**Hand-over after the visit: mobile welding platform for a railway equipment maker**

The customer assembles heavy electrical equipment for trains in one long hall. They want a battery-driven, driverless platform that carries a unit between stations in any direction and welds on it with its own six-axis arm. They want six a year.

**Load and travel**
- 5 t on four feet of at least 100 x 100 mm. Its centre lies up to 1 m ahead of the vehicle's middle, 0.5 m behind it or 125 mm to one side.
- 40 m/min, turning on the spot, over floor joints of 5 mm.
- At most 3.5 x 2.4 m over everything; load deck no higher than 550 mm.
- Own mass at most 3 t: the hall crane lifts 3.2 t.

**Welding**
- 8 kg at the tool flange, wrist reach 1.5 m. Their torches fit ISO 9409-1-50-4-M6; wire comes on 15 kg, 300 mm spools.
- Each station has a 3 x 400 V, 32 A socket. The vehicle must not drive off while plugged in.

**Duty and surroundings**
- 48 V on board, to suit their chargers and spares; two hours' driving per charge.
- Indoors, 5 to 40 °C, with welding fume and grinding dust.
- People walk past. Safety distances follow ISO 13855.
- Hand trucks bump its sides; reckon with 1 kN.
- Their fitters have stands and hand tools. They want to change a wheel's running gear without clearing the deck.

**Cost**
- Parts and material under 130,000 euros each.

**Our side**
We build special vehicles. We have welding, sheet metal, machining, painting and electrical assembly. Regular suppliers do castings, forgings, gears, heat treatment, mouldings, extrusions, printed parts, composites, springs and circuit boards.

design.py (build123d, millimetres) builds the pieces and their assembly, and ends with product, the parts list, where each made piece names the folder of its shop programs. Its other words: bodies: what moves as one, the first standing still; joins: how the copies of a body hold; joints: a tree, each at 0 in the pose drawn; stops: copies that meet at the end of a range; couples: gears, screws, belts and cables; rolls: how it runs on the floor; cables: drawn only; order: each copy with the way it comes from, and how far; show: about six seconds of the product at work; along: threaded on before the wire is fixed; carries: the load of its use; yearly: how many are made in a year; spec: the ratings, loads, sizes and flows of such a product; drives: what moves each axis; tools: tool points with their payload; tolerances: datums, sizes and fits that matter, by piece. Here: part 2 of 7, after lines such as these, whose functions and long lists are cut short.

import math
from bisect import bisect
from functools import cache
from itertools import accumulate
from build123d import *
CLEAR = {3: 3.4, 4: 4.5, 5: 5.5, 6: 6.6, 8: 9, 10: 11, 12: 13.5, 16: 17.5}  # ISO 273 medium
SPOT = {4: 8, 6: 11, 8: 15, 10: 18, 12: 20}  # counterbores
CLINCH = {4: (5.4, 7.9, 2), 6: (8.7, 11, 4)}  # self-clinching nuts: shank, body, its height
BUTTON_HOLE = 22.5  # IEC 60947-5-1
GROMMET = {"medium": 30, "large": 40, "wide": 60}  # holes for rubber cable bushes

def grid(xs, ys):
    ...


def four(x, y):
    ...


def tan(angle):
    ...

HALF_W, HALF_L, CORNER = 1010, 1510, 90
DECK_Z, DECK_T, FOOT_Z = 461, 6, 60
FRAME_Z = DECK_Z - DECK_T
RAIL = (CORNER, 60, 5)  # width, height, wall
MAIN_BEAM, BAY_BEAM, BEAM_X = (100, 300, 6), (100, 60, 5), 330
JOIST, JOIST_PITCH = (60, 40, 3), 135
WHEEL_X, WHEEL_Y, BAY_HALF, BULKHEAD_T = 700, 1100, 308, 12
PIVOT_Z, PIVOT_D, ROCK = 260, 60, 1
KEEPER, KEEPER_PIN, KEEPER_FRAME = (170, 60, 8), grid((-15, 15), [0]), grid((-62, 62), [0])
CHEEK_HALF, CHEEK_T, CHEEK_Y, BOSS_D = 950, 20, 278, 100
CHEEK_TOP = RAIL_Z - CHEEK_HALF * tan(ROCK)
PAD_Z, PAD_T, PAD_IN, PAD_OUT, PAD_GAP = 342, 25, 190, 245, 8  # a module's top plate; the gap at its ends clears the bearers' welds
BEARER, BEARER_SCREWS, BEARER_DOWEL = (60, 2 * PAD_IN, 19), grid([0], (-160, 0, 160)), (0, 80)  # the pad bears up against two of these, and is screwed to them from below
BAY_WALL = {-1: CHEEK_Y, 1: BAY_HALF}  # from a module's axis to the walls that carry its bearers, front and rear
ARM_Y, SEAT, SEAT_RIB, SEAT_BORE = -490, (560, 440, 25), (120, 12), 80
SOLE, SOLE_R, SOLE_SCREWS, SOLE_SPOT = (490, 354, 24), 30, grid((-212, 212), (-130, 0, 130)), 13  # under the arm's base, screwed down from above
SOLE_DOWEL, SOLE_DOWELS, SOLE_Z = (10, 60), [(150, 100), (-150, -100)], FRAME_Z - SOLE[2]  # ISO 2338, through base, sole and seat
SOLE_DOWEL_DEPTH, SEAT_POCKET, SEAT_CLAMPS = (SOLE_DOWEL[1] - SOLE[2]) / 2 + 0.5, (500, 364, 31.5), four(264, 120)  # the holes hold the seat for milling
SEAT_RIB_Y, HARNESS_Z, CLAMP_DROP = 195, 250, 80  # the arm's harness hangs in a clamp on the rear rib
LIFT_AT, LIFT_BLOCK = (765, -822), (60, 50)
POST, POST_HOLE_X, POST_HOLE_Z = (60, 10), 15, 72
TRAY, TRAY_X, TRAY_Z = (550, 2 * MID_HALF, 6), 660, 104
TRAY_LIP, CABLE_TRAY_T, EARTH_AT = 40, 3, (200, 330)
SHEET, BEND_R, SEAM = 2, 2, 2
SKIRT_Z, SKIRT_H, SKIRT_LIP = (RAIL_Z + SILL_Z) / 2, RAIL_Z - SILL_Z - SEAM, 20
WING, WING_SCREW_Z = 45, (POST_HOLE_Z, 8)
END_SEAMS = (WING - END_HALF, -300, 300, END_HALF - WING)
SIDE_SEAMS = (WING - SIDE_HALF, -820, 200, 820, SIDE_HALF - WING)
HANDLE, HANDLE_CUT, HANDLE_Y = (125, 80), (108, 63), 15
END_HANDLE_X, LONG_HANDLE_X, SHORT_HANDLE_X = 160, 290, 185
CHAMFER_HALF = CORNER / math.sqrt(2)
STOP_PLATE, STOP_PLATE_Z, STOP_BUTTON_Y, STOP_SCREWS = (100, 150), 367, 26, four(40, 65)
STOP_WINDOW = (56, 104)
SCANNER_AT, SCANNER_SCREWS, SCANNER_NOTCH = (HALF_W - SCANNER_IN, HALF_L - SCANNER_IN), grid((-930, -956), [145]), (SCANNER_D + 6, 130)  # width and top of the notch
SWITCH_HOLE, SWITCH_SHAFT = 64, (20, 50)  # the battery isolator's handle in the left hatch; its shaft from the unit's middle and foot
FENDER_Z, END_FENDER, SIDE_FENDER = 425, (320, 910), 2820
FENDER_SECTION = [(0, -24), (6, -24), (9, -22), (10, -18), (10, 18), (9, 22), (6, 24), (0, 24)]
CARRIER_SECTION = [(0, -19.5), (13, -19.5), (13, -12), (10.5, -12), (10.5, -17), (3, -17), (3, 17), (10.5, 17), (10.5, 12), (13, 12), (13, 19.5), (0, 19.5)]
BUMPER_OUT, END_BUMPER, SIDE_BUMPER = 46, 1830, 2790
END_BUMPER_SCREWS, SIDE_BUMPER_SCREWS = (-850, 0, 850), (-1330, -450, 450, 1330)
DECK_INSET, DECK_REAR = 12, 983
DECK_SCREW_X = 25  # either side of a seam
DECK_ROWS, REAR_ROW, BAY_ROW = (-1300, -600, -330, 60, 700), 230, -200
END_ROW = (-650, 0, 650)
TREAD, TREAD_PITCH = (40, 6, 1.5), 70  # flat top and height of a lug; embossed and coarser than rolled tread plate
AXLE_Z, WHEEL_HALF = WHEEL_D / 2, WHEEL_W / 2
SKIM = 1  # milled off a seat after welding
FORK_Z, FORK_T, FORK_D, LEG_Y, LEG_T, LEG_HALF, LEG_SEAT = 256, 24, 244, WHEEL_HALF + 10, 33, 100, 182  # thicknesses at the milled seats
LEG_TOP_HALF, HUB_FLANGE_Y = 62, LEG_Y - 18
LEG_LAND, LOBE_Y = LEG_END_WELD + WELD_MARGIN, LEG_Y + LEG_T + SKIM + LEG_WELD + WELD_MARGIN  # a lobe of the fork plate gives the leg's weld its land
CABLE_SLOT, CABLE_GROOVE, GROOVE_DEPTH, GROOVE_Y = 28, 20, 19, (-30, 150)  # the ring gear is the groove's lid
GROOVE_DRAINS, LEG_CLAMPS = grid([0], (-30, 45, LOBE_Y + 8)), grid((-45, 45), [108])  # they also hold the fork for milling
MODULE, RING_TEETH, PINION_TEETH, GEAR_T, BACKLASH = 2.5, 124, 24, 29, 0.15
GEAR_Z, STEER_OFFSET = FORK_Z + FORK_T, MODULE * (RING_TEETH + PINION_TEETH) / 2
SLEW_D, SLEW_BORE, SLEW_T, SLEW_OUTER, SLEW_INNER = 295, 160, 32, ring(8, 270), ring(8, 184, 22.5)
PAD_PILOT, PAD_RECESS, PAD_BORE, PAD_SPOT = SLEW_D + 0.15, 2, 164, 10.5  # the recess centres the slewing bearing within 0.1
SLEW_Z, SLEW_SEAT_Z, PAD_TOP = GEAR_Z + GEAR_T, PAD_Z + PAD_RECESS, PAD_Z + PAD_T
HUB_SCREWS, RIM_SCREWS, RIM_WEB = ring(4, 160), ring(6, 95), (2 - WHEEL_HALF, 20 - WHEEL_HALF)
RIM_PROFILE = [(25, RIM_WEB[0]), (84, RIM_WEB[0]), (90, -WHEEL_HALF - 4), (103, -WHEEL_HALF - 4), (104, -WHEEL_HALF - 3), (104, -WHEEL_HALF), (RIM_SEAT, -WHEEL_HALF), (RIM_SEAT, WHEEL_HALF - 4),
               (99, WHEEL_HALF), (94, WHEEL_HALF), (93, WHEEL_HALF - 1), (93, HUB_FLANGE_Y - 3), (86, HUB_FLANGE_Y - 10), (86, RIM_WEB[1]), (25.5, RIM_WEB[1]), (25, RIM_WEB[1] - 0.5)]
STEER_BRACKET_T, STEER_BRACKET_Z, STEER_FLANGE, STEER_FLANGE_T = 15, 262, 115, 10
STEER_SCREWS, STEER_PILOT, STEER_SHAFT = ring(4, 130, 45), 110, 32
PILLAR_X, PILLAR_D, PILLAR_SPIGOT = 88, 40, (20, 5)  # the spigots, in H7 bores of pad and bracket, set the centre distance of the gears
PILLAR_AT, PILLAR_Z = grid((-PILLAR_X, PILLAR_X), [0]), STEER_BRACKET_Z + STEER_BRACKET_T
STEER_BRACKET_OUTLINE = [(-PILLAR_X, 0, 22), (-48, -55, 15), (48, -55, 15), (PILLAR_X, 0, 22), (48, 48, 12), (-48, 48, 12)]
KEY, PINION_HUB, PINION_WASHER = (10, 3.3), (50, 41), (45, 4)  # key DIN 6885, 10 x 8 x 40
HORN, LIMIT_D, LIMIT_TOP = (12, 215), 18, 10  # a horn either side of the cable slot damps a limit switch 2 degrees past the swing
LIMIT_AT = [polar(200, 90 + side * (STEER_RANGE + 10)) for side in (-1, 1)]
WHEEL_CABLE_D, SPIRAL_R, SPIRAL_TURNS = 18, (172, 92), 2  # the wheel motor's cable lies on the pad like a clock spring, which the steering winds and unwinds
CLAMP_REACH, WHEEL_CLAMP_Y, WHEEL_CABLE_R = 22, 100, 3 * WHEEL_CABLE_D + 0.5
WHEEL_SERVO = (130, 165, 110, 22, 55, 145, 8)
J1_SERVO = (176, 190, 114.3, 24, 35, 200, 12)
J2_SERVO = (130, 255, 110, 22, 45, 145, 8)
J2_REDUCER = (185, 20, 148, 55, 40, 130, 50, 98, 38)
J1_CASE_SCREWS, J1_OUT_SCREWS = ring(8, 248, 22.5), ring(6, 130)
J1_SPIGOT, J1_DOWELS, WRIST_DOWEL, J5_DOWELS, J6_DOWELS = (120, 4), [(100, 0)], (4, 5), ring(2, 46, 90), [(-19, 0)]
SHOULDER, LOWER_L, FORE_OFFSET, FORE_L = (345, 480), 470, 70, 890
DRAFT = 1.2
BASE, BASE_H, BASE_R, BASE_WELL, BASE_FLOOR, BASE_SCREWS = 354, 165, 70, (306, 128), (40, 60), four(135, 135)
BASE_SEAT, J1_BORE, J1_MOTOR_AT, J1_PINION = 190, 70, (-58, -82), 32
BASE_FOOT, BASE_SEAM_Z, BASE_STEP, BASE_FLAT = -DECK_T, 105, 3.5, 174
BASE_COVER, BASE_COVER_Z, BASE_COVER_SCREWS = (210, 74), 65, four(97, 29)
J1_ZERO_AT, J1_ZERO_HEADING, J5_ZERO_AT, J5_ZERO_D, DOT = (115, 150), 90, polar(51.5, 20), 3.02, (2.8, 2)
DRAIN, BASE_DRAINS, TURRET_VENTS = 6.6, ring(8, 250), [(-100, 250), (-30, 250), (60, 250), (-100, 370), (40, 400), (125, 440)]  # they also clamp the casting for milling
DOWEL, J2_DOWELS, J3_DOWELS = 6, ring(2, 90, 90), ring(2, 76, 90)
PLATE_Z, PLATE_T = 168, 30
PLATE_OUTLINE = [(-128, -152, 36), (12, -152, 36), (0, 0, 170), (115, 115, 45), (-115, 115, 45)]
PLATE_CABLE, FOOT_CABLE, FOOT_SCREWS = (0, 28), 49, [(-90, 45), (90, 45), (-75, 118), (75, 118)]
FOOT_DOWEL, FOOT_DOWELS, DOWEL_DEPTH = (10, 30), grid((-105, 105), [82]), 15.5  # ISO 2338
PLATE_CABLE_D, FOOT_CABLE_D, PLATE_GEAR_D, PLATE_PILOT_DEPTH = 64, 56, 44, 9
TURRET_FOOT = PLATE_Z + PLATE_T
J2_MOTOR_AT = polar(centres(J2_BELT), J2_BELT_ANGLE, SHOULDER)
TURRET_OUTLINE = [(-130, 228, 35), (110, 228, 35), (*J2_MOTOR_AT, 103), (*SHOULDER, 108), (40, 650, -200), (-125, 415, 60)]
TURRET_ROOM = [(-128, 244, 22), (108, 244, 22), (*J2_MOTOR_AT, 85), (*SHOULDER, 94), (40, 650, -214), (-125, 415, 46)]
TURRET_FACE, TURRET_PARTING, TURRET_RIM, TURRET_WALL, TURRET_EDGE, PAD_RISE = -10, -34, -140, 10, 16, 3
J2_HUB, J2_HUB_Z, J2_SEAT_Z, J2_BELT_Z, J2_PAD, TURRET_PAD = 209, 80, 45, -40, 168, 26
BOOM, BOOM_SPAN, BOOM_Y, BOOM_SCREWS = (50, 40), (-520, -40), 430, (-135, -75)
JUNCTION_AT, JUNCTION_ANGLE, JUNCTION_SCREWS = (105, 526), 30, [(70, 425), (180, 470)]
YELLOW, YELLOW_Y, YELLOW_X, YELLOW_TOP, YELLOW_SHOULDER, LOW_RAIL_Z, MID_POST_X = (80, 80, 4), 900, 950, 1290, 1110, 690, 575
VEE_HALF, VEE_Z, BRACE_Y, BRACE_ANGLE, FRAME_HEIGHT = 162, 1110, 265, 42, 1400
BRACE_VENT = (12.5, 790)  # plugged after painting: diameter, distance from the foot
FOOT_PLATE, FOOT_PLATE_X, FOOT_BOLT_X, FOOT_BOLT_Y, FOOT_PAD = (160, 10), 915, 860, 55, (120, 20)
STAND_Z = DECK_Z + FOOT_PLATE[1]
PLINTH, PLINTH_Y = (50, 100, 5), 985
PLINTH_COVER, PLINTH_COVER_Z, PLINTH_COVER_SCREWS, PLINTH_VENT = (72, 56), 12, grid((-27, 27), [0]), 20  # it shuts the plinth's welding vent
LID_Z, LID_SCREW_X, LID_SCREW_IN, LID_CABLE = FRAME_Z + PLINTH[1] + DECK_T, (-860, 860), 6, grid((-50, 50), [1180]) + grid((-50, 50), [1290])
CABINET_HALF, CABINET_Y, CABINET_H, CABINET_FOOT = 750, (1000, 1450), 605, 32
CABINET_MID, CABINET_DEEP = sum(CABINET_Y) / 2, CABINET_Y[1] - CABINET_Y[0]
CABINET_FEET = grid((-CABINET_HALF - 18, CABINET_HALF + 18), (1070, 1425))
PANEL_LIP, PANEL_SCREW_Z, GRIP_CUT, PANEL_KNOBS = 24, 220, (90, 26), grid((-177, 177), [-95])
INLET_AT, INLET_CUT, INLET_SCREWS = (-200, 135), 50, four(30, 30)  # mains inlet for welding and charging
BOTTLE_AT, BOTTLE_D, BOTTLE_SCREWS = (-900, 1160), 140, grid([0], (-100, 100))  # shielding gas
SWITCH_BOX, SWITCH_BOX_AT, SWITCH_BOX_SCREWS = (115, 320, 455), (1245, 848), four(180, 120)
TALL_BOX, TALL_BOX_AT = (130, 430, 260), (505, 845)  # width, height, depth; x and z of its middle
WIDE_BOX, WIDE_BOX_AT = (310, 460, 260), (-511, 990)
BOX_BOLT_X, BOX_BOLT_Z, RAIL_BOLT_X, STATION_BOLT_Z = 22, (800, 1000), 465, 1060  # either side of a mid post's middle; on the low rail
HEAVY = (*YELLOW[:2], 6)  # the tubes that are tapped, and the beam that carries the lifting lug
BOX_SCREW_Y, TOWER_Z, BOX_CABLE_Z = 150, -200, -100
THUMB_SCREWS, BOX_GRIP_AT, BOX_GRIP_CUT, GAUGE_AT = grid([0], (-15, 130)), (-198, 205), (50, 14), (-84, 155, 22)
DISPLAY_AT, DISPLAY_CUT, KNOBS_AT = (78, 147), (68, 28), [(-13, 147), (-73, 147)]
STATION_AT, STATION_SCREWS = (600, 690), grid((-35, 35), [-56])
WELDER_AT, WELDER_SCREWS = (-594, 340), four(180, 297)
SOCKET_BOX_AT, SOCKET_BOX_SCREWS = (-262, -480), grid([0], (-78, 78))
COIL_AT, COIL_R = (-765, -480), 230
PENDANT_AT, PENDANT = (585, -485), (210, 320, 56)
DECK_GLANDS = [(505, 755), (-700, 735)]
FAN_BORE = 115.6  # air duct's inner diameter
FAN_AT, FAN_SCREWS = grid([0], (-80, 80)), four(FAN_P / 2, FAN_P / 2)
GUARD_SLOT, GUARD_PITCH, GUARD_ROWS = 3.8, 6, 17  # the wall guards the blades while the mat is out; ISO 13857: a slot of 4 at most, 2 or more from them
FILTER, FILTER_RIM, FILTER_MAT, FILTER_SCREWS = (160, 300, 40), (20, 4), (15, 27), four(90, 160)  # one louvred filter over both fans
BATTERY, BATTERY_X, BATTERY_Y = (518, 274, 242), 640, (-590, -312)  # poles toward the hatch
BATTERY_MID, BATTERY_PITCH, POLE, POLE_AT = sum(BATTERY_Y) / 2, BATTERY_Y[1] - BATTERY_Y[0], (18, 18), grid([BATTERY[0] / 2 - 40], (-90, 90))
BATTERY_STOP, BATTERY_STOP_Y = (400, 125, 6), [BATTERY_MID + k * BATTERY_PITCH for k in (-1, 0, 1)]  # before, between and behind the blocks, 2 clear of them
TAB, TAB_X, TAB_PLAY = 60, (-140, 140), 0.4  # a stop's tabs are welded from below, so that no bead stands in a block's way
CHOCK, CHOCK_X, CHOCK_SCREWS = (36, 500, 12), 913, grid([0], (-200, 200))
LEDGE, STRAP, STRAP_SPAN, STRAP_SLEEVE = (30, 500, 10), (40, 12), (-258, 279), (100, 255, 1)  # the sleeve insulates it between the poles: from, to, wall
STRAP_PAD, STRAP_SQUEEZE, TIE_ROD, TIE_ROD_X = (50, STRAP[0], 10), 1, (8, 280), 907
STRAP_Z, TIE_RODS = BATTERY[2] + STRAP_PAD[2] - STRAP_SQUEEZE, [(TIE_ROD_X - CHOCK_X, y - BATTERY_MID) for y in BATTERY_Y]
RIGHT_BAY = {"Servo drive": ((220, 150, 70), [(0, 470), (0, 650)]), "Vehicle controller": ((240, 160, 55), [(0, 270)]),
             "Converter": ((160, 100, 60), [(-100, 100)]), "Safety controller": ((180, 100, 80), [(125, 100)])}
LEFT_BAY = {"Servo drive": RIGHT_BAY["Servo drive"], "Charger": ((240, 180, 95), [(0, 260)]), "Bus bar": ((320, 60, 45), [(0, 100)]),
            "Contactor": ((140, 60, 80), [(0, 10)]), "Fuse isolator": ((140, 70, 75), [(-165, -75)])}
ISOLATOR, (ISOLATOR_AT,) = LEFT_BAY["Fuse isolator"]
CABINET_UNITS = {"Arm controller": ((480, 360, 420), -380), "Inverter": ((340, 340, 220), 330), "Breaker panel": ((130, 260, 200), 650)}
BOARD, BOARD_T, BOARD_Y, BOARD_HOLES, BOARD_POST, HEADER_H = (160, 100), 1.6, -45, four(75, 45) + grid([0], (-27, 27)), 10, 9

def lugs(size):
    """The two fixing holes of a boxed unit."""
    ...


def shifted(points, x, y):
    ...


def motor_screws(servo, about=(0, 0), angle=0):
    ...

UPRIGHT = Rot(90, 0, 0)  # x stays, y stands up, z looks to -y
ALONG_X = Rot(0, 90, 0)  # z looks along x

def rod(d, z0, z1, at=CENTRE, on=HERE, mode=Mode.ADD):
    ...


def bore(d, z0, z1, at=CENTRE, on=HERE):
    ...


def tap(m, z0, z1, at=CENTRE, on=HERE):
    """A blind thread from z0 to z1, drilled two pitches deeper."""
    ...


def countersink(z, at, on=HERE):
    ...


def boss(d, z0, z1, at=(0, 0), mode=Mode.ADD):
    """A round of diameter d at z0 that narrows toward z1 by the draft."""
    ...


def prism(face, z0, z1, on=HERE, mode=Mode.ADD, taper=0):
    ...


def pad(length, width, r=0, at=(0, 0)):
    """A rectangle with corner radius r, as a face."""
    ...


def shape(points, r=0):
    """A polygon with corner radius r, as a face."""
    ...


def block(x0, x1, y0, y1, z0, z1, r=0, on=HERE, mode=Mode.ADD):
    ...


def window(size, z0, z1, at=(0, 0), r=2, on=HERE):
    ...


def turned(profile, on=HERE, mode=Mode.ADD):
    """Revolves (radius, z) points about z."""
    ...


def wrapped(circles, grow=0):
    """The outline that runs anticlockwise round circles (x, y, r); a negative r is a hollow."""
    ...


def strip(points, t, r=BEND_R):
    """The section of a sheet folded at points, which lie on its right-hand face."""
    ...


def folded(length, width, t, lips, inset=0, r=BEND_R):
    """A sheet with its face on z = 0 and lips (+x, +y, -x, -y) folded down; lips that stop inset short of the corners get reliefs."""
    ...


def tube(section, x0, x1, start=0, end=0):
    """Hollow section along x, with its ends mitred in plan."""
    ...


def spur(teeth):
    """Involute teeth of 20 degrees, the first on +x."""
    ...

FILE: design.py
def sole_blank(stock=0):
    with BuildPart() as part:
        prism(pad(*SOLE[:2], SOLE_R), -stock, SOLE[2] + stock)
        bore(GROMMET["wide"], -stock, SOLE[2] + stock)
    return part.part


def make_arm_sole():
    with BuildPart() as part:
        add(sole_blank())
        bore(CLEAR[16], 0, SOLE[2], BASE_SCREWS)
        bore(CLEAR[12], 0, SOLE[2], SOLE_SCREWS)
        bore(SPOT[12], SOLE[2] - SOLE_SPOT, SOLE[2], SOLE_SCREWS)
        bore(SOLE_DOWEL[0] - 0.02, 0, SOLE[2], SOLE_DOWELS)
    return part.part


RIB_Z = SOLE_Z + SKIM - SEAT[2] - SEAT_RIB[0] / 2


def make_seat_rib():
    with BuildPart() as part:
        prism(pad(SEAT[0], SEAT_RIB[0]), -SEAT_RIB[1] / 2, SEAT_RIB[1] / 2)
        bore(6, -SEAT_RIB[1], SEAT_RIB[1], [(0, HARNESS_Z + CLAMP_DROP - RIB_Z)])
    return part.part


def make_lifting_block():
    side, height = LIFT_BLOCK
    with BuildPart() as part:
        prism(pad(side, side), -height, 0)
        bore(24, -height, 0)
    return part.part


def make_foot_pad():
    with BuildPart() as part:
        prism(pad(FOOT_PAD[0], FOOT_PLATE[0]), -FOOT_PAD[1], 0)
        bore(16, -FOOT_PAD[1], 0, grid([0], (-FOOT_BOLT_Y, FOOT_BOLT_Y)))
    return part.part


def pad_blank(half):
    with BuildPart() as part:
        block(-half, half, -PAD_OUT, PAD_IN, 0, PAD_T)
        bore(PAD_BORE, 0, PAD_T)
    return part.part


def on_bearers(points, end):
    """Points of a bearer, for both bearers of a module."""
    return [(k * (BAY_WALL[end] - BEARER[0] / 2 + x), k * y) for k in (1, -1) for x, y in points]


def wheel_pad(end):
    pillars = shifted(PILLAR_AT, 0, -STEER_OFFSET)
    with BuildPart() as part:
        add(pad_blank(BAY_WALL[end] - PAD_GAP))
        bore(PAD_PILOT, 0, PAD_RECESS)
        bore(CLEAR[10], 0, PAD_T, SLEW_OUTER)
        bore(SPOT[10], PAD_T - PAD_SPOT, PAD_T, SLEW_OUTER)
        bore(CLEAR[12], 0, PAD_T, on_bearers(BEARER_SCREWS, end))
        bore(FOOT_DOWEL[0] - 0.02, 0, PAD_T, on_bearers([BEARER_DOWEL], end))
        bore(LIMIT_D + 0.5, 0, PAD_T, LIMIT_AT)
        bore(PILLAR_D + 2, 0, PAD_RECESS, pillars)
        bore(PILLAR_SPIGOT[0], PAD_RECESS, PAD_RECESS + PILLAR_SPIGOT[1] + 0.5, pillars)
        bore(12, 0, PAD_T, pillars)
        bore(6, 0, PAD_T, [(side * (SPIRAL_R[0] + CLAMP_REACH), WHEEL_CLAMP_Y) for side in (-1, 1)])
    return part.part


def make_rear_wheel_pad():
    return wheel_pad(1)


def make_front_wheel_pad():
    return wheel_pad(-1)


def bearer_blank(stock=0):
    with BuildPart() as part:
        prism(pad(*BEARER[:2]), -stock, BEARER[2])
    return part.part


def make_pad_bearer():
    with BuildPart() as part:
        add(bearer_blank())
        bore(12, 0, BEARER[2], BEARER_SCREWS)
        bore(FOOT_DOWEL[0] + 0.02, 0, BEARER[2], [BEARER_DOWEL])
    return part.part


def make_rocker_tie():
    with BuildPart() as part:
        tube(BAY_BEAM, -CHEEK_Y, CHEEK_Y)
        bore(10.5, 0, -BAY_BEAM[1])  # vent
    return part.part


def make_rocker_cheek():
    top, rise, reach = CHEEK_TOP - PIVOT_Z, PAD_TOP + BEARER[2] - PIVOT_Z, BEARER[1] / 2
    half = [(120, -75), (CHEEK_HALF, top - 70), (CHEEK_HALF, top), (WHEEL_X + reach + 15, top), (WHEEL_X + reach, rise), (WHEEL_X - reach, rise), (WHEEL_X - reach - 60, top)]
    with BuildPart() as part:
        prism(shape(half + mirrored(half, -1)[::-1]), 0, CHEEK_T)
        bore(BOSS_D + 0.3, 0, CHEEK_T)
    return part.part


BUSH_FACE = CHEEK_T + 8.7  # shims of 1, more or fewer, set the beam's side play to 0.3
BOSS_PROFILE = [(35, -10), (BOSS_D / 2 - 1, -10), (BOSS_D / 2, -9), (BOSS_D / 2, CHEEK_T), (35.6, CHEEK_T), (35, CHEEK_T - 0.6)]
BUSH_PROFILE = [(30.15, -10), (34.5, -10), (35.045, -9), (35.045, CHEEK_T), (45, CHEEK_T), (45, BUSH_FACE), (31, BUSH_FACE), (30.15, BUSH_FACE - 1)]


def make_rocker_boss():
    with BuildPart() as part:
        turned(BOSS_PROFILE)
    return part.part


def make_rocker_bush():
    with BuildPart() as part:
        turned(BUSH_PROFILE)
    return part.part


def make_rocker_pin():
    half = BAY_HALF + BULKHEAD_T
    with BuildPart() as part:
        rod(PIVOT_D, -half, half)
        tap(10, half, half - 20, KEEPER_PIN)
    return part.part


def make_keeper():
    with BuildPart() as part:
        prism(pad(*KEEPER[:2], 10), 0, KEEPER[2])
        bore(CLEAR[10], 0, KEEPER[2], KEEPER_PIN + KEEPER_FRAME)
    return part.part


def bay_tray(units, side):
    with BuildPart() as part:
        folded(*TRAY, (TRAY_LIP, 0, TRAY_LIP, 0), r=TRAY[2])
        for at in grid([side * (BATTERY_X - TRAY_X) + x for x in TAB_X], BATTERY_STOP_Y):
            window((TAB + TAB_PLAY, BATTERY_STOP[2] + TAB_PLAY), -TRAY[2], 0, at, 0)
        bore(6, -TRAY[2], 0, shifted(CHOCK_SCREWS, side * (CHOCK_X - TRAY_X), BATTERY_MID))
        bore(6, -TRAY[2], 0, [p for size, places in units.values() for at in places for p in shifted(lugs(size), *at)])
        if side > 0:
            bore(3, -TRAY[2], 0, shifted(BOARD_HOLES, 0, BOARD_Y))
        else:
            bore(6, -TRAY[2], 0, [EARTH_AT])
    return part.part


def make_right_tray():
    return bay_tray(RIGHT_BAY, 1)


def make_left_tray():
    return bay_tray(LEFT_BAY, -1)


def make_cable_tray():
    with BuildPart() as part:
        folded(2 * TRAY_X - TRAY[0] - 2, TRAY[1], CABLE_TRAY_T, (TRAY_LIP, 0, TRAY_LIP, 0), r=CABLE_TRAY_T)
    return part.part


def make_battery_chock():
    with BuildPart() as part:
        prism(pad(*CHOCK[:2], 4), 0, CHOCK[2])
        bore(CLEAR[6], 0, CHOCK[2], CHOCK_SCREWS)
        bore(TIE_ROD[0], 0, CHOCK[2], TIE_RODS)
    return part.part


def make_battery_stop():
    length, height, t = BATTERY_STOP
    with BuildPart() as part:
        block(-length / 2, length / 2, 0, height, -t / 2, t / 2)
        fillet(part.edges().filter_by(Axis.Z).group_by(Axis.Y)[-1], 20)
        for x in TAB_X:
            block(x - TAB / 2, x + TAB / 2, -2 * TRAY[2], 0, -t / 2, t / 2)
    return part.part


def make_battery_ledge():
    with BuildPart() as part:
        prism(pad(*LEDGE[:2]), 0, LEDGE[2])
    return part.part


def make_battery_strap():
    (width, t), fork, slot = STRAP, TIE_ROD_X - BATTERY_X, CLEAR[TIE_ROD[0]]
    with BuildPart() as part:
        block(*STRAP_SPAN, -width / 2, width / 2, 0, t, 4)
        block(fork - slot / 2 - 1, STRAP_SPAN[1] + slot, -slot / 2, slot / 2, 0, t, 4, mode=Mode.SUBTRACT)
    return part.part


def make_strap_pad():
    with BuildPart() as part:
        prism(pad(*STRAP_PAD[:2], 4), -STRAP_PAD[2], 0)
    return part.part


def make_stop_board():
    with BuildPart() as part:
        prism(pad(*BOARD), 0, BOARD_T)
        bore(3.2, 0, BOARD_T, BOARD_HOLES)
    return part.part


# ================================================================ steer-drive module

def fork_blank(t):
    with BuildPart() as part:
        rod(FORK_D, 0, t)
        block(-LEG_TOP_HALF - LEG_LAND, LEG_TOP_HALF + LEG_LAND, 0, LOBE_Y, 0, t, LEG_LAND)
        prism(pad(CABLE_SLOT + 2 * HORN[0], HORN[1], 8, (0, HORN[1] / 2)), 0, t)
        block(-CABLE_SLOT / 2, CABLE_SLOT / 2, GROOVE_Y[1], FORK_D, 0, t, 10, mode=Mode.SUBTRACT)
    return part.part


def make_fork_plate():
    with BuildPart() as part:
        add(fork_blank(FORK_T))
        block(-CABLE_GROOVE / 2, CABLE_GROOVE / 2, GROOVE_Y[0], FORK_D, FORK_T - GROOVE_DEPTH, FORK_T, mode=Mode.SUBTRACT)
        bore(CABLE_GROOVE, FORK_T - GROOVE_DEPTH, FORK_T, [(0, GROOVE_Y[0])])
        bore(DRAIN, 0, FORK_T, GROOVE_DRAINS)
        bore(10, 0, FORK_T, SLEW_INNER)
    return part.part


def leg_blank(d):
    top = FORK_Z - AXLE_Z
    with BuildPart() as part:
        rod(2 * LEG_HALF, -LEG_T - SKIM, SKIM)
        prism(shape([(-LEG_HALF, 0), (LEG_HALF, 0), (LEG_TOP_HALF, top), (-LEG_TOP_HALF, top)]), -LEG_T - SKIM, SKIM)
        bore(d, -LEG_T - SKIM, SKIM)
    return part.part


def make_fork_leg():
    """One bore, H7, centres both hub reducer and motor."""
    with BuildPart() as part:
        add(leg_blank(WHEEL_SERVO[2]))
        bore(LEG_SEAT, 0, SKIM)
        bore(LEG_SEAT, -LEG_T - SKIM, -LEG_T)
        bore(CLEAR[6], -LEG_T - SKIM, SKIM, LEG_CLAMPS)
        bore(CLEAR[12], -LEG_T, 0, HUB_SCREWS)
        tap(8, -LEG_T, 19 - LEG_T, motor_screws(WHEEL_SERVO))
    return part.part


def make_ring_gear():
    with BuildPart() as part:
        prism(spur(RING_TEETH), 0, GEAR_T)
        bore(SLEW_BORE, 0, GEAR_T)
        bore(CLEAR[10], 0, GEAR_T, SLEW_INNER)
    return part.part


CENTRING_H = PAD_TOP - GEAR_Z
CENTRING_PROFILE = [(74, 0), (79.5, 0), (79.98, 0.5), (79.98, CENTRING_H - 1.5), (78.5, CENTRING_H), (75.5, CENTRING_H), (74, CENTRING_H - 1.5)]
TIE_ANGLE = 39  # where the wheel motor's cable crosses the rim


def make_centring_ring():
    """Centres the ring gear on the bearing; the inner end of the cable's spiral is tied to its rim."""
    with BuildPart() as part:
        turned(CENTRING_PROFILE)
        for angle in (-TIE_ANGLE, 180 + TIE_ANGLE):
            bore(CLEAR[5], 0, SLEW_BORE, on=Rot(0, 0, angle) * Pos(0, 0, CENTRING_H - 10) * ALONG_X)
    return part.part


def make_pinion():
    hub, top = PINION_HUB
    with BuildPart() as part:
        prism(spur(PINION_TEETH), -1, GEAR_T + 1)
        rod(hub, GEAR_T + 1, top)
        bore(STEER_SHAFT, -1, top)
        block(0, STEER_SHAFT / 2 + KEY[1], -KEY[0] / 2, KEY[0] / 2, -1, top, mode=Mode.SUBTRACT)
    return part.part


def make_pinion_washer():
    with BuildPart() as part:
        rod(PINION_WASHER[0], 0, PINION_WASHER[1])
        bore(CLEAR[12], 0, PINION_WASHER[1])
    return part.part


def make_wheel_rim():
    with BuildPart() as part:
        turned(RIM_PROFILE)
        bore(CLEAR[12], *RIM_WEB, RIM_SCREWS)
    return part.part


def make_steering_bracket():
    t = STEER_BRACKET_T
    with BuildPart() as part:
        prism(wrapped(STEER_BRACKET_OUTLINE), 0, t)
        bore(STEER_PILOT, 0, t)
        bore(8, 0, t, STEER_SCREWS)
        bore(CLEAR[12], 0, t, PILLAR_AT)
        bore(PILLAR_SPIGOT[0], t - PILLAR_SPIGOT[1] - 0.5, t, PILLAR_AT)
    return part.part


def pillar_profile():
    r, spigot, reach = PILLAR_D / 2, PILLAR_SPIGOT[0] / 2 - 0.015, PILLAR_SPIGOT[1]
    foot = [(CLEAR[12] / 2, -reach), (spigot - 0.6, -reach), (spigot, 0.6 - reach), (spigot, 0), (r - 0.5, 0), (r, 0.5)]
    return foot + [(radius, SLEW_SEAT_Z - PILLAR_Z - z) for radius, z in foot[::-1]]


def make_steering_pillar():
    with BuildPart() as part:
        turned(pillar_profile())
    return part.part


# ================================================================ skirts, fenders, bumpers, deck

def skirt_screws(seams):
    return four((seams[1] - seams[0]) / 2 - POST_HOLE_X, POST_HOLE_Z)


def skirt(seams, handle_x=0):
    with BuildPart() as part:
        folded(seams[1] - seams[0] - SEAM, SKIRT_H, SHEET, (0, SKIRT_LIP, 0, SKIRT_LIP), inset=POST[0] / 2 + 4)
        bore(CLEAR[6], -SHEET, 0, skirt_screws(seams))
        for x in (-handle_x, handle_x) if handle_x else ():
            window(HANDLE_CUT, -SHEET, 0, (x, HANDLE_Y))
    return part.part


def make_end_skirt():
    return skirt(END_SEAMS[0:2])


def make_end_hatch():
    return skirt(END_SEAMS[1:3], END_HANDLE_X)


def make_side_skirt():
    return skirt(SIDE_SEAMS[0:2])


def make_long_hatch():
    return skirt(SIDE_SEAMS[1:3], LONG_HANDLE_X)


def make_switch_hatch():
    with BuildPart() as part:
        add(make_long_hatch())
        bore(SWITCH_HOLE, -SHEET, 0, [(sum(SIDE_SEAMS[1:3]) / 2 - ISOLATOR_AT[1] - SWITCH_SHAFT[0], TRAY_Z + SWITCH_SHAFT[1] - SKIRT_Z)])
    return part.part


def make_short_hatch():
    return skirt(SIDE_SEAMS[2:4], SHORT_HANDLE_X)


WINGS = [Pos(side * CHAMFER_HALF, 0, 0) * Rot(0, side * 45, 0) * Pos(side * (WING - POST_HOLE_X), SKIRT_Z, 0) for side in (-1, 1)]
WING_SCREWS = grid([0], WING_SCREW_Z)


def corner_cover(foot=FOOT_Z):
    reach = (WING - SEAM / 2) / math.sqrt(2)
    with BuildPart() as part:
        section_ = strip([(-CHAMFER_HALF - reach, reach), (-CHAMFER_HALF, 0), (CHAMFER_HALF, 0), (CHAMFER_HALF + reach, reach)], SHEET)
        prism(section_, SKIRT_Z - SKIRT_H / 2, SKIRT_Z + SKIRT_H / 2, Rot(-90, 0, 0))
        block(4 - CHAMFER_HALF, CHAMFER_HALF - 4, foot, FRAME_Z, -SHEET, 0)
        for wing in WINGS:
            bore(CLEAR[6], -SHEET, 0, WING_SCREWS, wing)
    return part.part


def make_stop_corner():
    with BuildPart() as part:
        add(corner_cover())
        window(STOP_WINDOW, -SHEET, 0, (0, STOP_PLATE_Z), 4)
        bore(CLINCH[4][0], -SHEET, 0, shifted(STOP_SCREWS, 0, STOP_PLATE_Z))
    return part.part


def make_scanner_corner():
    """It ends above the foot rails, where the leads of two safety edges come in."""
    with BuildPart() as part:
        add(corner_cover(SKIRT_Z - SKIRT_H / 2))
        window(SCANNER_NOTCH, -SHEET, 0, (0, SCANNER_NOTCH[1] / 2), 4)
        bore(BUTTON_HOLE, -SHEET, 0, [(0, STOP_PLATE_Z)])
    return part.part


def make_stop_plate():
    with BuildPart() as part:
        prism(pad(*STOP_PLATE, 4), -SHEET, 0)
        bore(BUTTON_HOLE, -SHEET, 0, grid([0], (-STOP_BUTTON_Y, STOP_BUTTON_Y)))
        bore(CLEAR[4], -SHEET, 0, STOP_SCREWS)
    return part.part


def profile(face, length, mode=Mode.ADD):
    """A section given as (out, up), run along x."""
    prism(face, -length / 2, length / 2, Rot(0, -90, 0), mode)


def fender(length):
    with BuildPart() as part:
        profile(shape(FENDER_SECTION), length)
    return part.part


def make_side_fender():
    return fender(SIDE_FENDER)


def make_end_fender():
    return fender(END_FENDER[1] - END_FENDER[0])


def carrier(length, screws):
    with BuildPart() as part:
        profile(shape(CARRIER_SECTION), length)
        bore(CLEAR[5], 0, 3, grid(screws, [0]))
    return part.part


def make_side_carrier():
    return carrier(SIDE_BUMPER, SIDE_BUMPER_SCREWS)


def make_end_carrier():
    return carrier(END_BUMPER, END_BUMPER_SCREWS)


DECK_X, DECK_Y, DECK_CUT = HALF_W - DECK_INSET, HALF_L - DECK_INSET, CORNER - 2 * DECK_INSET + 3
FOOT_BOLTS = grid([FOOT_BOLT_X], [y + k * FOOT_BOLT_Y for y in (BRACE_Y, YELLOW_Y) for k in (-1, 1)])
SEAM_ROWS = (*DECK_ROWS, REAR_ROW, WHEEL_Y + BAY_ROW)
MIDDLE_DECK_SCREWS = grid((DECK_SCREW_X - BEAM_X, BEAM_X - DECK_SCREW_X), SEAM_ROWS) + [(0, RAIL[0] / 2 - HALF_L)]
NOTCH_HALF, NOTCH_CUT, DECK_SEAM_Y = BASE / 2 + 1, 41, ARM_Y + 105  # two plates meet round the arm's base, and slide off it
MIDDLE_PLATES = {"middle": (-DECK_Y, DECK_SEAM_Y - 1), "arm": (DECK_SEAM_Y + 1, JOIST_PITCH - 1), "rear": (JOIST_PITCH + 1, DECK_REAR)}
SIDE_DECK_SCREWS = grid([BEAM_X + DECK_SCREW_X], SEAM_ROWS) + grid([HALF_W - RAIL[0] / 2], DECK_ROWS) + [(END_ROW[2], RAIL[0] / 2 - HALF_L)]
LID_SCREWS = grid(LID_SCREW_X, (PLINTH_Y + PLINTH[0] / 2, HALF_L - PLINTH[0] / 2 - LID_SCREW_IN))
# left plain for what stands on the deck: x, y, half width, half length
PLAIN = [(0, ARM_Y, 180, 180), (*SOCKET_BOX_AT, 65, 90), (*WELDER_AT, 225, 315), (*PENDANT_AT, 105, 160), (*STATION_AT, 55, 70), (0, CABINET_MID, 800, 300), (*BOTTLE_AT, 80, 115), (*COIL_AT, 75, 25),
         *((side * FOOT_PLATE_X, y, 90, 90) for side in (-1, 1) for y in (BRACE_Y, YELLOW_Y)), *((side * LIFT_AT[0], LIFT_AT[1], 32, 32) for side in (-1, 1))]


def mirrored(points, side):
    return [(side * x, y) for x, y in points]


def deck_notch(which):
    """The corners of a plate's cut-out for the arm's base."""
    if which not in ("middle", "arm"):
        return []
    way = 1 if which == "arm" else -1
    half = [(NOTCH_HALF, DECK_SEAM_Y), (NOTCH_HALF, ARM_Y + way * (NOTCH_HALF - NOTCH_CUT)), (NOTCH_HALF - NOTCH_CUT, ARM_Y + way * NOTCH_HALF)]
    return (half + mirrored(half, -1)[::-1])[::way]


def deck_plan(which):
    """Outline, countersunk holes, plain holes (d, points) and clinch nuts of a tread plate."""
    if which in MIDDLE_PLATES:
        y0, y1 = MIDDLE_PLATES[which]
        return ([(1 - BEAM_X, y0), (BEAM_X - 1, y0), (BEAM_X - 1, y1), (1 - BEAM_X, y1)], [p for p in MIDDLE_DECK_SCREWS if y0 < p[1] < y1],
                [], shifted(SOCKET_BOX_SCREWS, *SOCKET_BOX_AT) if which == "middle" else [])
    if which == "lid":
        half = [(DECK_X, PLINTH_Y + 4), (DECK_X, DECK_Y - DECK_CUT), (DECK_X - DECK_CUT, DECK_Y)]
        units = [p for size, x in CABINET_UNITS.values() for p in shifted(lugs(size), x, CABINET_MID)]
        return half + mirrored(half, -1)[::-1], LID_SCREWS, [(GROMMET["wide"], LID_CABLE)], CABINET_FEET + units + shifted(BOTTLE_SCREWS, *BOTTLE_AT)
    side = 1 if which == "right" else -1
    outline = [(BEAM_X + 1, -DECK_Y), (DECK_X - DECK_CUT, -DECK_Y), (DECK_X, DECK_CUT - DECK_Y), (DECK_X, DECK_REAR), (BEAM_X + 1, DECK_REAR)]
    holes = [(CLEAR[16], mirrored(FOOT_BOLTS, side)), (GROMMET["medium"], mirrored([LIFT_AT], side) + [DECK_GLANDS[side < 0]])]
    nuts = shifted(STATION_SCREWS, *STATION_AT) if side > 0 else shifted(WELDER_SCREWS, *WELDER_AT)
    return mirrored(outline, side)[::side], mirrored(SIDE_DECK_SCREWS, side), holes, nuts


def tread(which):
    """Place and angle of each anti-slip lug of a tread plate."""
    outline, sunk, holes, nuts = deck_plan(which)
    edges = [(Vector(a), (Vector(b) - Vector(a)).normalized()) for a, b in zip(outline, outline[1:] + outline[:1])]
    round_ = sunk + nuts + [p for _, points in holes for p in points]
    spots = [((i + 0.5) * TREAD_PITCH, j * TREAD_PITCH, 45 if (i + j) % 2 else 135) for i in range(-15, 15) for j in range(-22, 22)]
    return [(x, y, angle) for x, y, angle in spots
            if all(way.cross(Vector(x, y) - start).Z > 40 for start, way in edges) and all(math.dist((x, y), p) > 50 for p in round_)
            and not any(abs(x - u) < w + 20 and abs(y - v) < l + 20 for u, v, w, l in PLAIN)]


def tread_plate(which):
    outline, sunk, holes, nuts = deck_plan(which)
    length, width, height = TREAD
    with BuildPart() as lug:
        Wedge(length + 2 * height, height, width + 2 * height, height, height, length + height, width + height, rotation=(90, 0, 0), align=(Align.CENTER, Align.MIN, Align.CENTER))
    with BuildPart() as part:
        prism(shape(outline), -DECK_T, 0)
        if deck_notch(which):
            prism(shape(deck_notch(which)), -DECK_T, 0, mode=Mode.SUBTRACT)
        for d, points in holes + [(CLEAR[5], sunk)] + [(CLINCH[6][0], nuts)] * bool(nuts):
            bore(d, -DECK_T, 0, points)
        countersink(0, sunk)
        for z, mode in ((0, Mode.ADD), (-DECK_T, Mode.SUBTRACT)):
            with Locations([Pos(x, y, z) * Rot(0, 0, angle) for x, y, angle in tread(which)]):
                add(lug.part, mode=mode, clean=False)
    return part.part


def make_middle_deck():
    return tread_plate("middle")


def make_arm_deck():
    return tread_plate("arm")


def make_rear_deck():
    return tread_plate("rear")


def make_right_deck():
    return tread_plate("right")


def make_left_deck():
    return tread_plate("left")


def make_plinth_lid():
    return tread_plate("lid")


# ================================================================ lifting frame, plinth, enclosure, boxes

TUBE_HALF = YELLOW[0] / 2
KNEE_Z, BEAM_Z = YELLOW_SHOULDER - TUBE_HALF * tan(22.5), YELLOW_TOP - TUBE_HALF
BEAM_HALF, UNDER_BEAM = YELLOW_X - (BEAM_Z - KNEE_Z), YELLOW_TOP - YELLOW[0]
PLINTH_X, PLINTH_FRONT, PLINTH_BACK = HALF_W - PLINTH[0] / 2, PLINTH_Y + PLINTH[0] / 2, HALF_L - PLINTH[0] / 2
PLINTH_CUT = CORNER - PLINTH[0] / 2 * (1 - tan(22.5))
BRACE_TOP, PLINTH_FACE = Pos(BRACE_VENT[1], TUBE_HALF) * Rot(-90, 0, 0), Pos(0, -PLINTH[0] / 2, PLINTH_COVER_Z) * UPRIGHT

# section, from, to, mitre at the start, mitre at the end
MEMBERS = {
    "frame_post": (YELLOW, 0, KNEE_Z - STAND_Z, 0, -22.5),
    "frame_knee": (YELLOW, 0, (BEAM_Z - KNEE_Z) * math.sqrt(2), 22.5, -22.5),
    "frame_beam": (HEAVY, -BEAM_HALF, BEAM_HALF, 22.5, -22.5),
    "frame_low_rail": (HEAVY, TUBE_HALF - YELLOW_X, YELLOW_X - TUBE_HALF, 0, 0),
    "frame_mid_post": (HEAVY, LOW_RAIL_Z + TUBE_HALF, UNDER_BEAM, 0, 0),
    "frame_vee_bar": (YELLOW, -VEE_HALF, VEE_HALF, 30, -30),
    "frame_vee_strut": (YELLOW, 0, (UNDER_BEAM - VEE_Z) / math.sin(math.radians(60)), 30, -30),
    "frame_brace": (YELLOW, 0, (YELLOW_Y - TUBE_HALF - BRACE_Y) / math.cos(math.radians(BRACE_ANGLE)), BRACE_ANGLE - 90, BRACE_ANGLE),
    "plinth_front": (PLINTH, -PLINTH_X, PLINTH_X, 45, -45),
    "plinth_side": (PLINTH, 0, PLINTH_BACK - PLINTH_CUT - PLINTH_FRONT, 45, -22.5),
    "plinth_corner": (PLINTH, 0, PLINTH_CUT * math.sqrt(2), 22.5, -22.5),
    "plinth_back": (PLINTH, PLINTH_CUT - PLINTH_X, PLINTH_X - PLINTH_CUT, 22.5, -22.5),
}


def member(name, m=0, at=()):
    """A mitred tube, vented for welding, with tapped holes in its +z wall."""
    section_, x0, x1, start, end = MEMBERS[name]
    with BuildPart() as part:
        tube(section_, x0, x1, start, end)
        if section_ is not PLINTH:
            bore(4.5, 0, -section_[1], [((x0 + x1) / 2, 0)])
        if m:
            bore(m, 0, section_[1], at)
    return part.part


def make_frame_post():
    return member("frame_post")


def make_frame_knee():
    return member("frame_knee")


def make_frame_beam():
    return member("frame_beam")


def make_frame_low_rail():
    return member("frame_low_rail", 6, [(RAIL_BOLT_X, 0)])


def make_frame_mid_post():
    return member("frame_mid_post", 6, grid(BOX_BOLT_Z, (-BOX_BOLT_X, BOX_BOLT_X)) + [(STATION_BOLT_Z, -BOX_BOLT_X)])


def make_frame_vee_bar():
    return member("frame_vee_bar")


def make_frame_vee_strut():
    return member("frame_vee_strut")


def make_frame_brace():
    with BuildPart() as part:
        tube(*MEMBERS["frame_brace"])
        bore(BRACE_VENT[0], -TUBE_HALF, 0, on=BRACE_TOP)
    return part.part


def make_plinth_front():
    with BuildPart() as part:
        add(member("plinth_front", 5, grid(LID_SCREW_X, [0])))
        bore(4, -PLINTH[2], 0, PLINTH_COVER_SCREWS, PLINTH_FACE)
        bore(PLINTH_VENT, -PLINTH[2], 0, on=PLINTH_FACE)
    return part.part


def make_plinth_cover():
    with BuildPart() as part:
        prism(pad(*PLINTH_COVER, 4), 0, SHEET)
        bore(CLEAR[4], 0, SHEET, PLINTH_COVER_SCREWS)
    return part.part


def make_plinth_side():
    return member("plinth_side")


def make_plinth_corner():
    return member("plinth_corner")


def make_plinth_back():
    return member("plinth_back", 5, grid(LID_SCREW_X, [LID_SCREW_IN]))


def make_frame_foot():
    side, t = FOOT_PLATE
    with BuildPart() as part:
        prism(pad(side, side, 10), 0, t)
        bore(CLEAR[16], 0, t, grid([FOOT_BOLT_X - FOOT_PLATE_X], (-FOOT_BOLT_Y, FOOT_BOLT_Y)))
    return part.part


def make_lifting_lug():
    eye = FRAME_HEIGHT - YELLOW_TOP - 55
    with BuildPart() as part:
        prism(wrapped([(-120, 0, 12), (120, 0, 12), (0, eye, 55)]), -10, 10)
        block(-200, 200, -20, 0, -10, 10, mode=Mode.SUBTRACT)
        bore(50, -10, 10, [(0, eye)])
    return part.part


CABINET_SIDES = [Pos(side * CABINET_HALF, 0, CABINET_H / 2) * Rot(0, side * 90, 0) for side in (-1, 1)]
PANEL_SCREWS = four(PANEL_SCREW_Z, CABINET_DEEP / 2 - 14)
SWITCH_BOX_HOLES = shifted(SWITCH_BOX_SCREWS, LID_Z + CABINET_H / 2 - SWITCH_BOX_AT[1], SWITCH_BOX_AT[0] - CABINET_MID)


def make_cabinet_shell():
    half = [(CABINET_HALF + CABINET_FOOT, SHEET), (CABINET_HALF, SHEET), (CABINET_HALF, CABINET_H)]
    with BuildPart() as part:
        prism(strip(half + mirrored(half, -1)[::-1], SHEET), -CABINET_DEEP / 2, CABINET_DEEP / 2, UPRIGHT)
        bore(CLEAR[6], 0, SHEET, shifted(CABINET_FEET, 0, -CABINET_MID))
        for side in CABINET_SIDES:
            bore(CLEAR[4], -SHEET, 0, PANEL_SCREWS, side)
        bore(CLEAR[6], -SHEET, 0, SWITCH_BOX_HOLES, CABINET_SIDES[1])
        bore(INLET_CUT, -SHEET, 0, [INLET_AT], CABINET_SIDES[0])
        bore(CLINCH[4][0], -SHEET, 0, shifted(INLET_SCREWS, *INLET_AT), CABINET_SIDES[0])
        for x, y in FAN_AT:  # air inlets
            bore(CLEAR[4], -SHEET, 0, shifted(FAN_SCREWS, x, y), CABINET_SIDES[0])
            for row in range(GUARD_ROWS):
                up = GUARD_PITCH * (row - GUARD_ROWS // 2)
                window((GUARD_SLOT, round(math.sqrt(FAN_BORE ** 2 - 4 * up ** 2)) - 4), -SHEET, 0, (x + up, y), 1, CABINET_SIDES[0])
        bore(CLINCH[4][0], -SHEET, 0, FILTER_SCREWS, CABINET_SIDES[0])
        window((160, 160), -SHEET, 0, (0, 20), 10, CABINET_SIDES[1])
    return part.part


def cabinet_panel(knobs=()):  # its corners are closed with seam sealer, which isn't drawn
    width = 2 * (CABINET_HALF - SHEET)
    with BuildPart() as part:
        folded(width, CABINET_H - 2 * SHEET, SHEET, [PANEL_LIP] * 4)
        window(GRIP_CUT[::-1], -SHEET, 0)
        for at in knobs:
            bore(CLINCH[6][0], -SHEET, 0, [at])
        for side in (-1, 1):
            bore(CLINCH[4][0], -SHEET, 0, grid([side * 14], (-PANEL_SCREW_Z, PANEL_SCREW_Z)), Rot(0, side * 90, 0) * Pos(0, 0, width / 2))
    return part.part


def make_cabinet_front():
    return cabinet_panel(knobs=PANEL_KNOBS)


def make_cabinet_back():
    return cabinet_panel()


def box_sides(size):
    """Where the cover is screwed on: behind on the long side, in front on the short one."""
    width, _, depth = size
    return [Pos(-width / 2, 0, -16) * Rot(0, -90, 0), Pos(width / 2, 0, 20 - depth) * Rot(0, 90, 0)]


BOX_SCREWS = grid([0], (-BOX_SCREW_Y, BOX_SCREW_Y))


def box_screws(size):
    """Each side with its screws; those in front of the tall box are turned by hand."""
    return zip(box_sides(size), (BOX_SCREWS, THUMB_SCREWS if size is TALL_BOX else BOX_SCREWS))


def box_bolts(at):
    """The first two also hold the terminal strip."""
    inner, outer = (grid([math.copysign(MID_POST_X + k * BOX_BOLT_X, at[0])], BOX_BOLT_Z) for k in (-1, 1))
    return [(at[0] - x, z - at[1]) for x, z in inner + ([(RAIL_BOLT_X, LOW_RAIL_Z)] if at is TALL_BOX_AT else outer)]


def box_body(size, at):
    width, height, depth = size
    with BuildPart() as part:
        folded(width - 2 * SHEET, height, SHEET, (depth - 2 * SHEET, depth - SHEET, 28, depth - SHEET))
        for side, screws in box_screws(size):
            bore(CLINCH[4][0], -2 * SHEET, -SHEET, screws, side)
        bore(CLEAR[6], -SHEET, 0, box_bolts(at))
        bore(GROMMET["medium"], height / 2 - SHEET, height / 2, [(0, BOX_CABLE_Z)], UPRIGHT)
        if size is TALL_BOX:
            bore(BUTTON_HOLE, -height / 2, SHEET - height / 2, [(0, TOWER_Z)], UPRIGHT)
    return part.part


def box_cover(size):
    width, height, depth = size
    with BuildPart() as part:
        prism(strip([(-width / 2, 0), (-width / 2, -depth), (width / 2, -depth), (width / 2, 32 - depth)], SHEET), -height / 2, height / 2, UPRIGHT)
        for side, screws in box_screws(size):
            bore(CLEAR[4], -SHEET, 0, screws, side)
        if size is WIDE_BOX:
            window(DISPLAY_CUT, -depth, SHEET - depth, DISPLAY_AT)
            bore(BUTTON_HOLE, -depth, SHEET - depth, KNOBS_AT)
            bore(CLEAR[5], -SHEET, 0, AIR_SCREWS, box_sides(size)[0])
            window(BOX_GRIP_CUT, -SHEET, 0, BOX_GRIP_AT, on=box_sides(size)[0])
        else:
            for y, length in ((115, 100), (5, 45)):
                window((40, length), -SHEET, 0, (-140, y), 6, box_sides(size)[0])
    return part.part


AIR_SCREWS = grid([-60], (20, 190))


def make_tall_box_body():
    return box_body(TALL_BOX, TALL_BOX_AT)


def make_tall_box_cover():
    return box_cover(TALL_BOX)


def make_wide_box_body():
    return box_body(WIDE_BOX, WIDE_BOX_AT)


def make_wide_box_cover():
    return box_cover(WIDE_BOX)


# ================================================================ arm

def base_casting(stock=0):
    well, corner = BASE_WELL
    with BuildPart() as part:
        for end in (BASE_FOOT - stock, BASE_SEAM_Z):
            prism(pad(BASE, BASE, BASE_R), BASE_FLOOR[0], end, taper=DRAFT)
        prism(pad(BASE - 2 * BASE_STEP, BASE - 2 * BASE_STEP, BASE_R - BASE_STEP), BASE_SEAM_Z, BASE_H + stock, taper=DRAFT)
        for z0, z1 in ((BASE_FLOOR[0], BASE_FOOT - 5), (BASE_FLOOR[1] - PAD_RISE, BASE_H + 5)):
            prism(pad(well, well, corner), z0, z1, mode=Mode.SUBTRACT, taper=-1.5)
        fillet([e for z in (BASE_FLOOR[0], BASE_FLOOR[1] - PAD_RISE) for e in part.edges().filter_by_position(Axis.Z, z - 0.1, z + 0.1)], 6)
        boss(BASE_SEAT, BASE_FLOOR[1] - PAD_RISE, BASE_FLOOR[1] + stock)
        boss(J1_BORE - 6, BASE_FLOOR[1] + 4, BASE_FLOOR[0] - 1, mode=Mode.SUBTRACT)
    return part.part


BASE_SIDE = Pos(BASE_FLAT, 0, BASE_COVER_Z) * Rot(0, 0, 90) * UPRIGHT


def make_arm_base():
    with BuildPart() as part:
        add(base_casting())
        bore(J1_BORE, *BASE_FLOOR)
        bore(DRAIN, *BASE_FLOOR, BASE_DRAINS)
        bore(CLEAR[12], *BASE_FLOOR, J1_OUT_SCREWS)
        bore(SPOT[12], BASE_FLOOR[0], BASE_FLOOR[0] + 2, J1_OUT_SCREWS)
        tap(16, BASE_FOOT, BASE_FOOT + 34, BASE_SCREWS)
        bore(SOLE_DOWEL[0] + 0.02, BASE_FOOT, BASE_FOOT + SOLE_DOWEL_DEPTH, SOLE_DOWELS)
        window((BASE, BASE), 0, 10, r=0, on=BASE_SIDE)
        tap(4, 0, -8, BASE_COVER_SCREWS, BASE_SIDE)
        bore(DOWEL + 0.02, BASE_H - 10, BASE_H, [J1_ZERO_AT], Rot(0, 0, J1_ZERO_HEADING))
    return part.part


def make_base_cover():
    with BuildPart() as part:
        prism(pad(*BASE_COVER, 4), 0, SHEET)
        bore(CLEAR[4], 0, SHEET, BASE_COVER_SCREWS)
    return part.part


def make_turret_plate():
    with BuildPart() as part:
        prism(wrapped(PLATE_OUTLINE), 0, PLATE_T)
        bore(J1_SERVO[2], PLATE_T - PLATE_PILOT_DEPTH, PLATE_T, [J1_MOTOR_AT])
        bore(PLATE_GEAR_D, 0, PLATE_T, [J1_MOTOR_AT])
        bore(PLATE_CABLE_D, 0, PLATE_T, [PLATE_CABLE])
        bore(J1_SPIGOT[0], 0, J1_SPIGOT[1] + 0.5)  # H7; with the motor's pilot, it sets the mesh of the input gear
        bore(DOWEL + 0.02, 0, PLATE_T, J1_DOWELS + [J1_ZERO_AT])
        bore(12, 0, PLATE_T, motor_screws(J1_SERVO, J1_MOTOR_AT))
        tap(8, 0, 17, J1_CASE_SCREWS)
        bore(FOOT_DOWEL[0] + 0.02, PLATE_T - DOWEL_DEPTH, PLATE_T, FOOT_DOWELS)
        bore(CLEAR[10], 0, PLATE_T, FOOT_SCREWS)
        bore(SPOT[10], 0, 11, FOOT_SCREWS)
    return part.part


TURRET_UNDERSIDE = Pos(0, TURRET_FOOT, 0) * UPRIGHT  # (x, z of the turret), looking down
TURRET_PADS = [(x, BOOM_Y) for x in BOOM_SCREWS] + JUNCTION_SCREWS
PAD_Z_TURRET, TURRET_FLOOR, PAST = TURRET_FACE + PAD_RISE, TURRET_FACE - TURRET_WALL, 5


def turret_skin(stock=0):
    with BuildPart() as part:
        prism(wrapped(TURRET_OUTLINE), TURRET_PARTING, TURRET_FACE, taper=DRAFT)
        fillet(part.faces().sort_by(Axis.Z)[-1].edges(), TURRET_EDGE)
        prism(wrapped(TURRET_OUTLINE), TURRET_PARTING, TURRET_RIM - stock, taper=DRAFT)
        boss(J2_HUB, TURRET_PARTING, J2_HUB_Z + stock, SHOULDER)
        boss(J2_PAD, TURRET_FLOOR, PAD_Z_TURRET + stock, J2_MOTOR_AT)
        for at in TURRET_PADS:
            boss(TURRET_PAD, TURRET_FLOOR, PAD_Z_TURRET + stock, at)
    return part.part


def turret_room():
    """What the core leaves free."""
    with BuildPart() as part:
        add(hollow(TURRET_ROOM, TURRET_FLOOR, TURRET_RIM - PAST))
        boss(172, TURRET_FLOOR - 1, J2_SEAT_Z - 22, SHOULDER)
        boss(J2_REDUCER[0] - 5, J2_HUB_Z + PAST, J2_SEAT_Z + 3, SHOULDER)
        boss(J2_REDUCER[2] - 6, J2_SEAT_Z + 4, J2_SEAT_Z - 23, SHOULDER)
        boss(J2_SERVO[2] - 6, TURRET_FLOOR - 1, PAD_Z_TURRET + PAST, J2_MOTOR_AT)
    return part.part


def hollow(circles, floor, mouth):
    """The room of an open casting, drafted, with a fillet round its floor."""
    with BuildPart() as room:
        prism(wrapped(circles), floor, mouth, taper=-DRAFT)
        fillet(room.faces().sort_by(Axis.Z)[-1].edges(), 4)
    return room.part
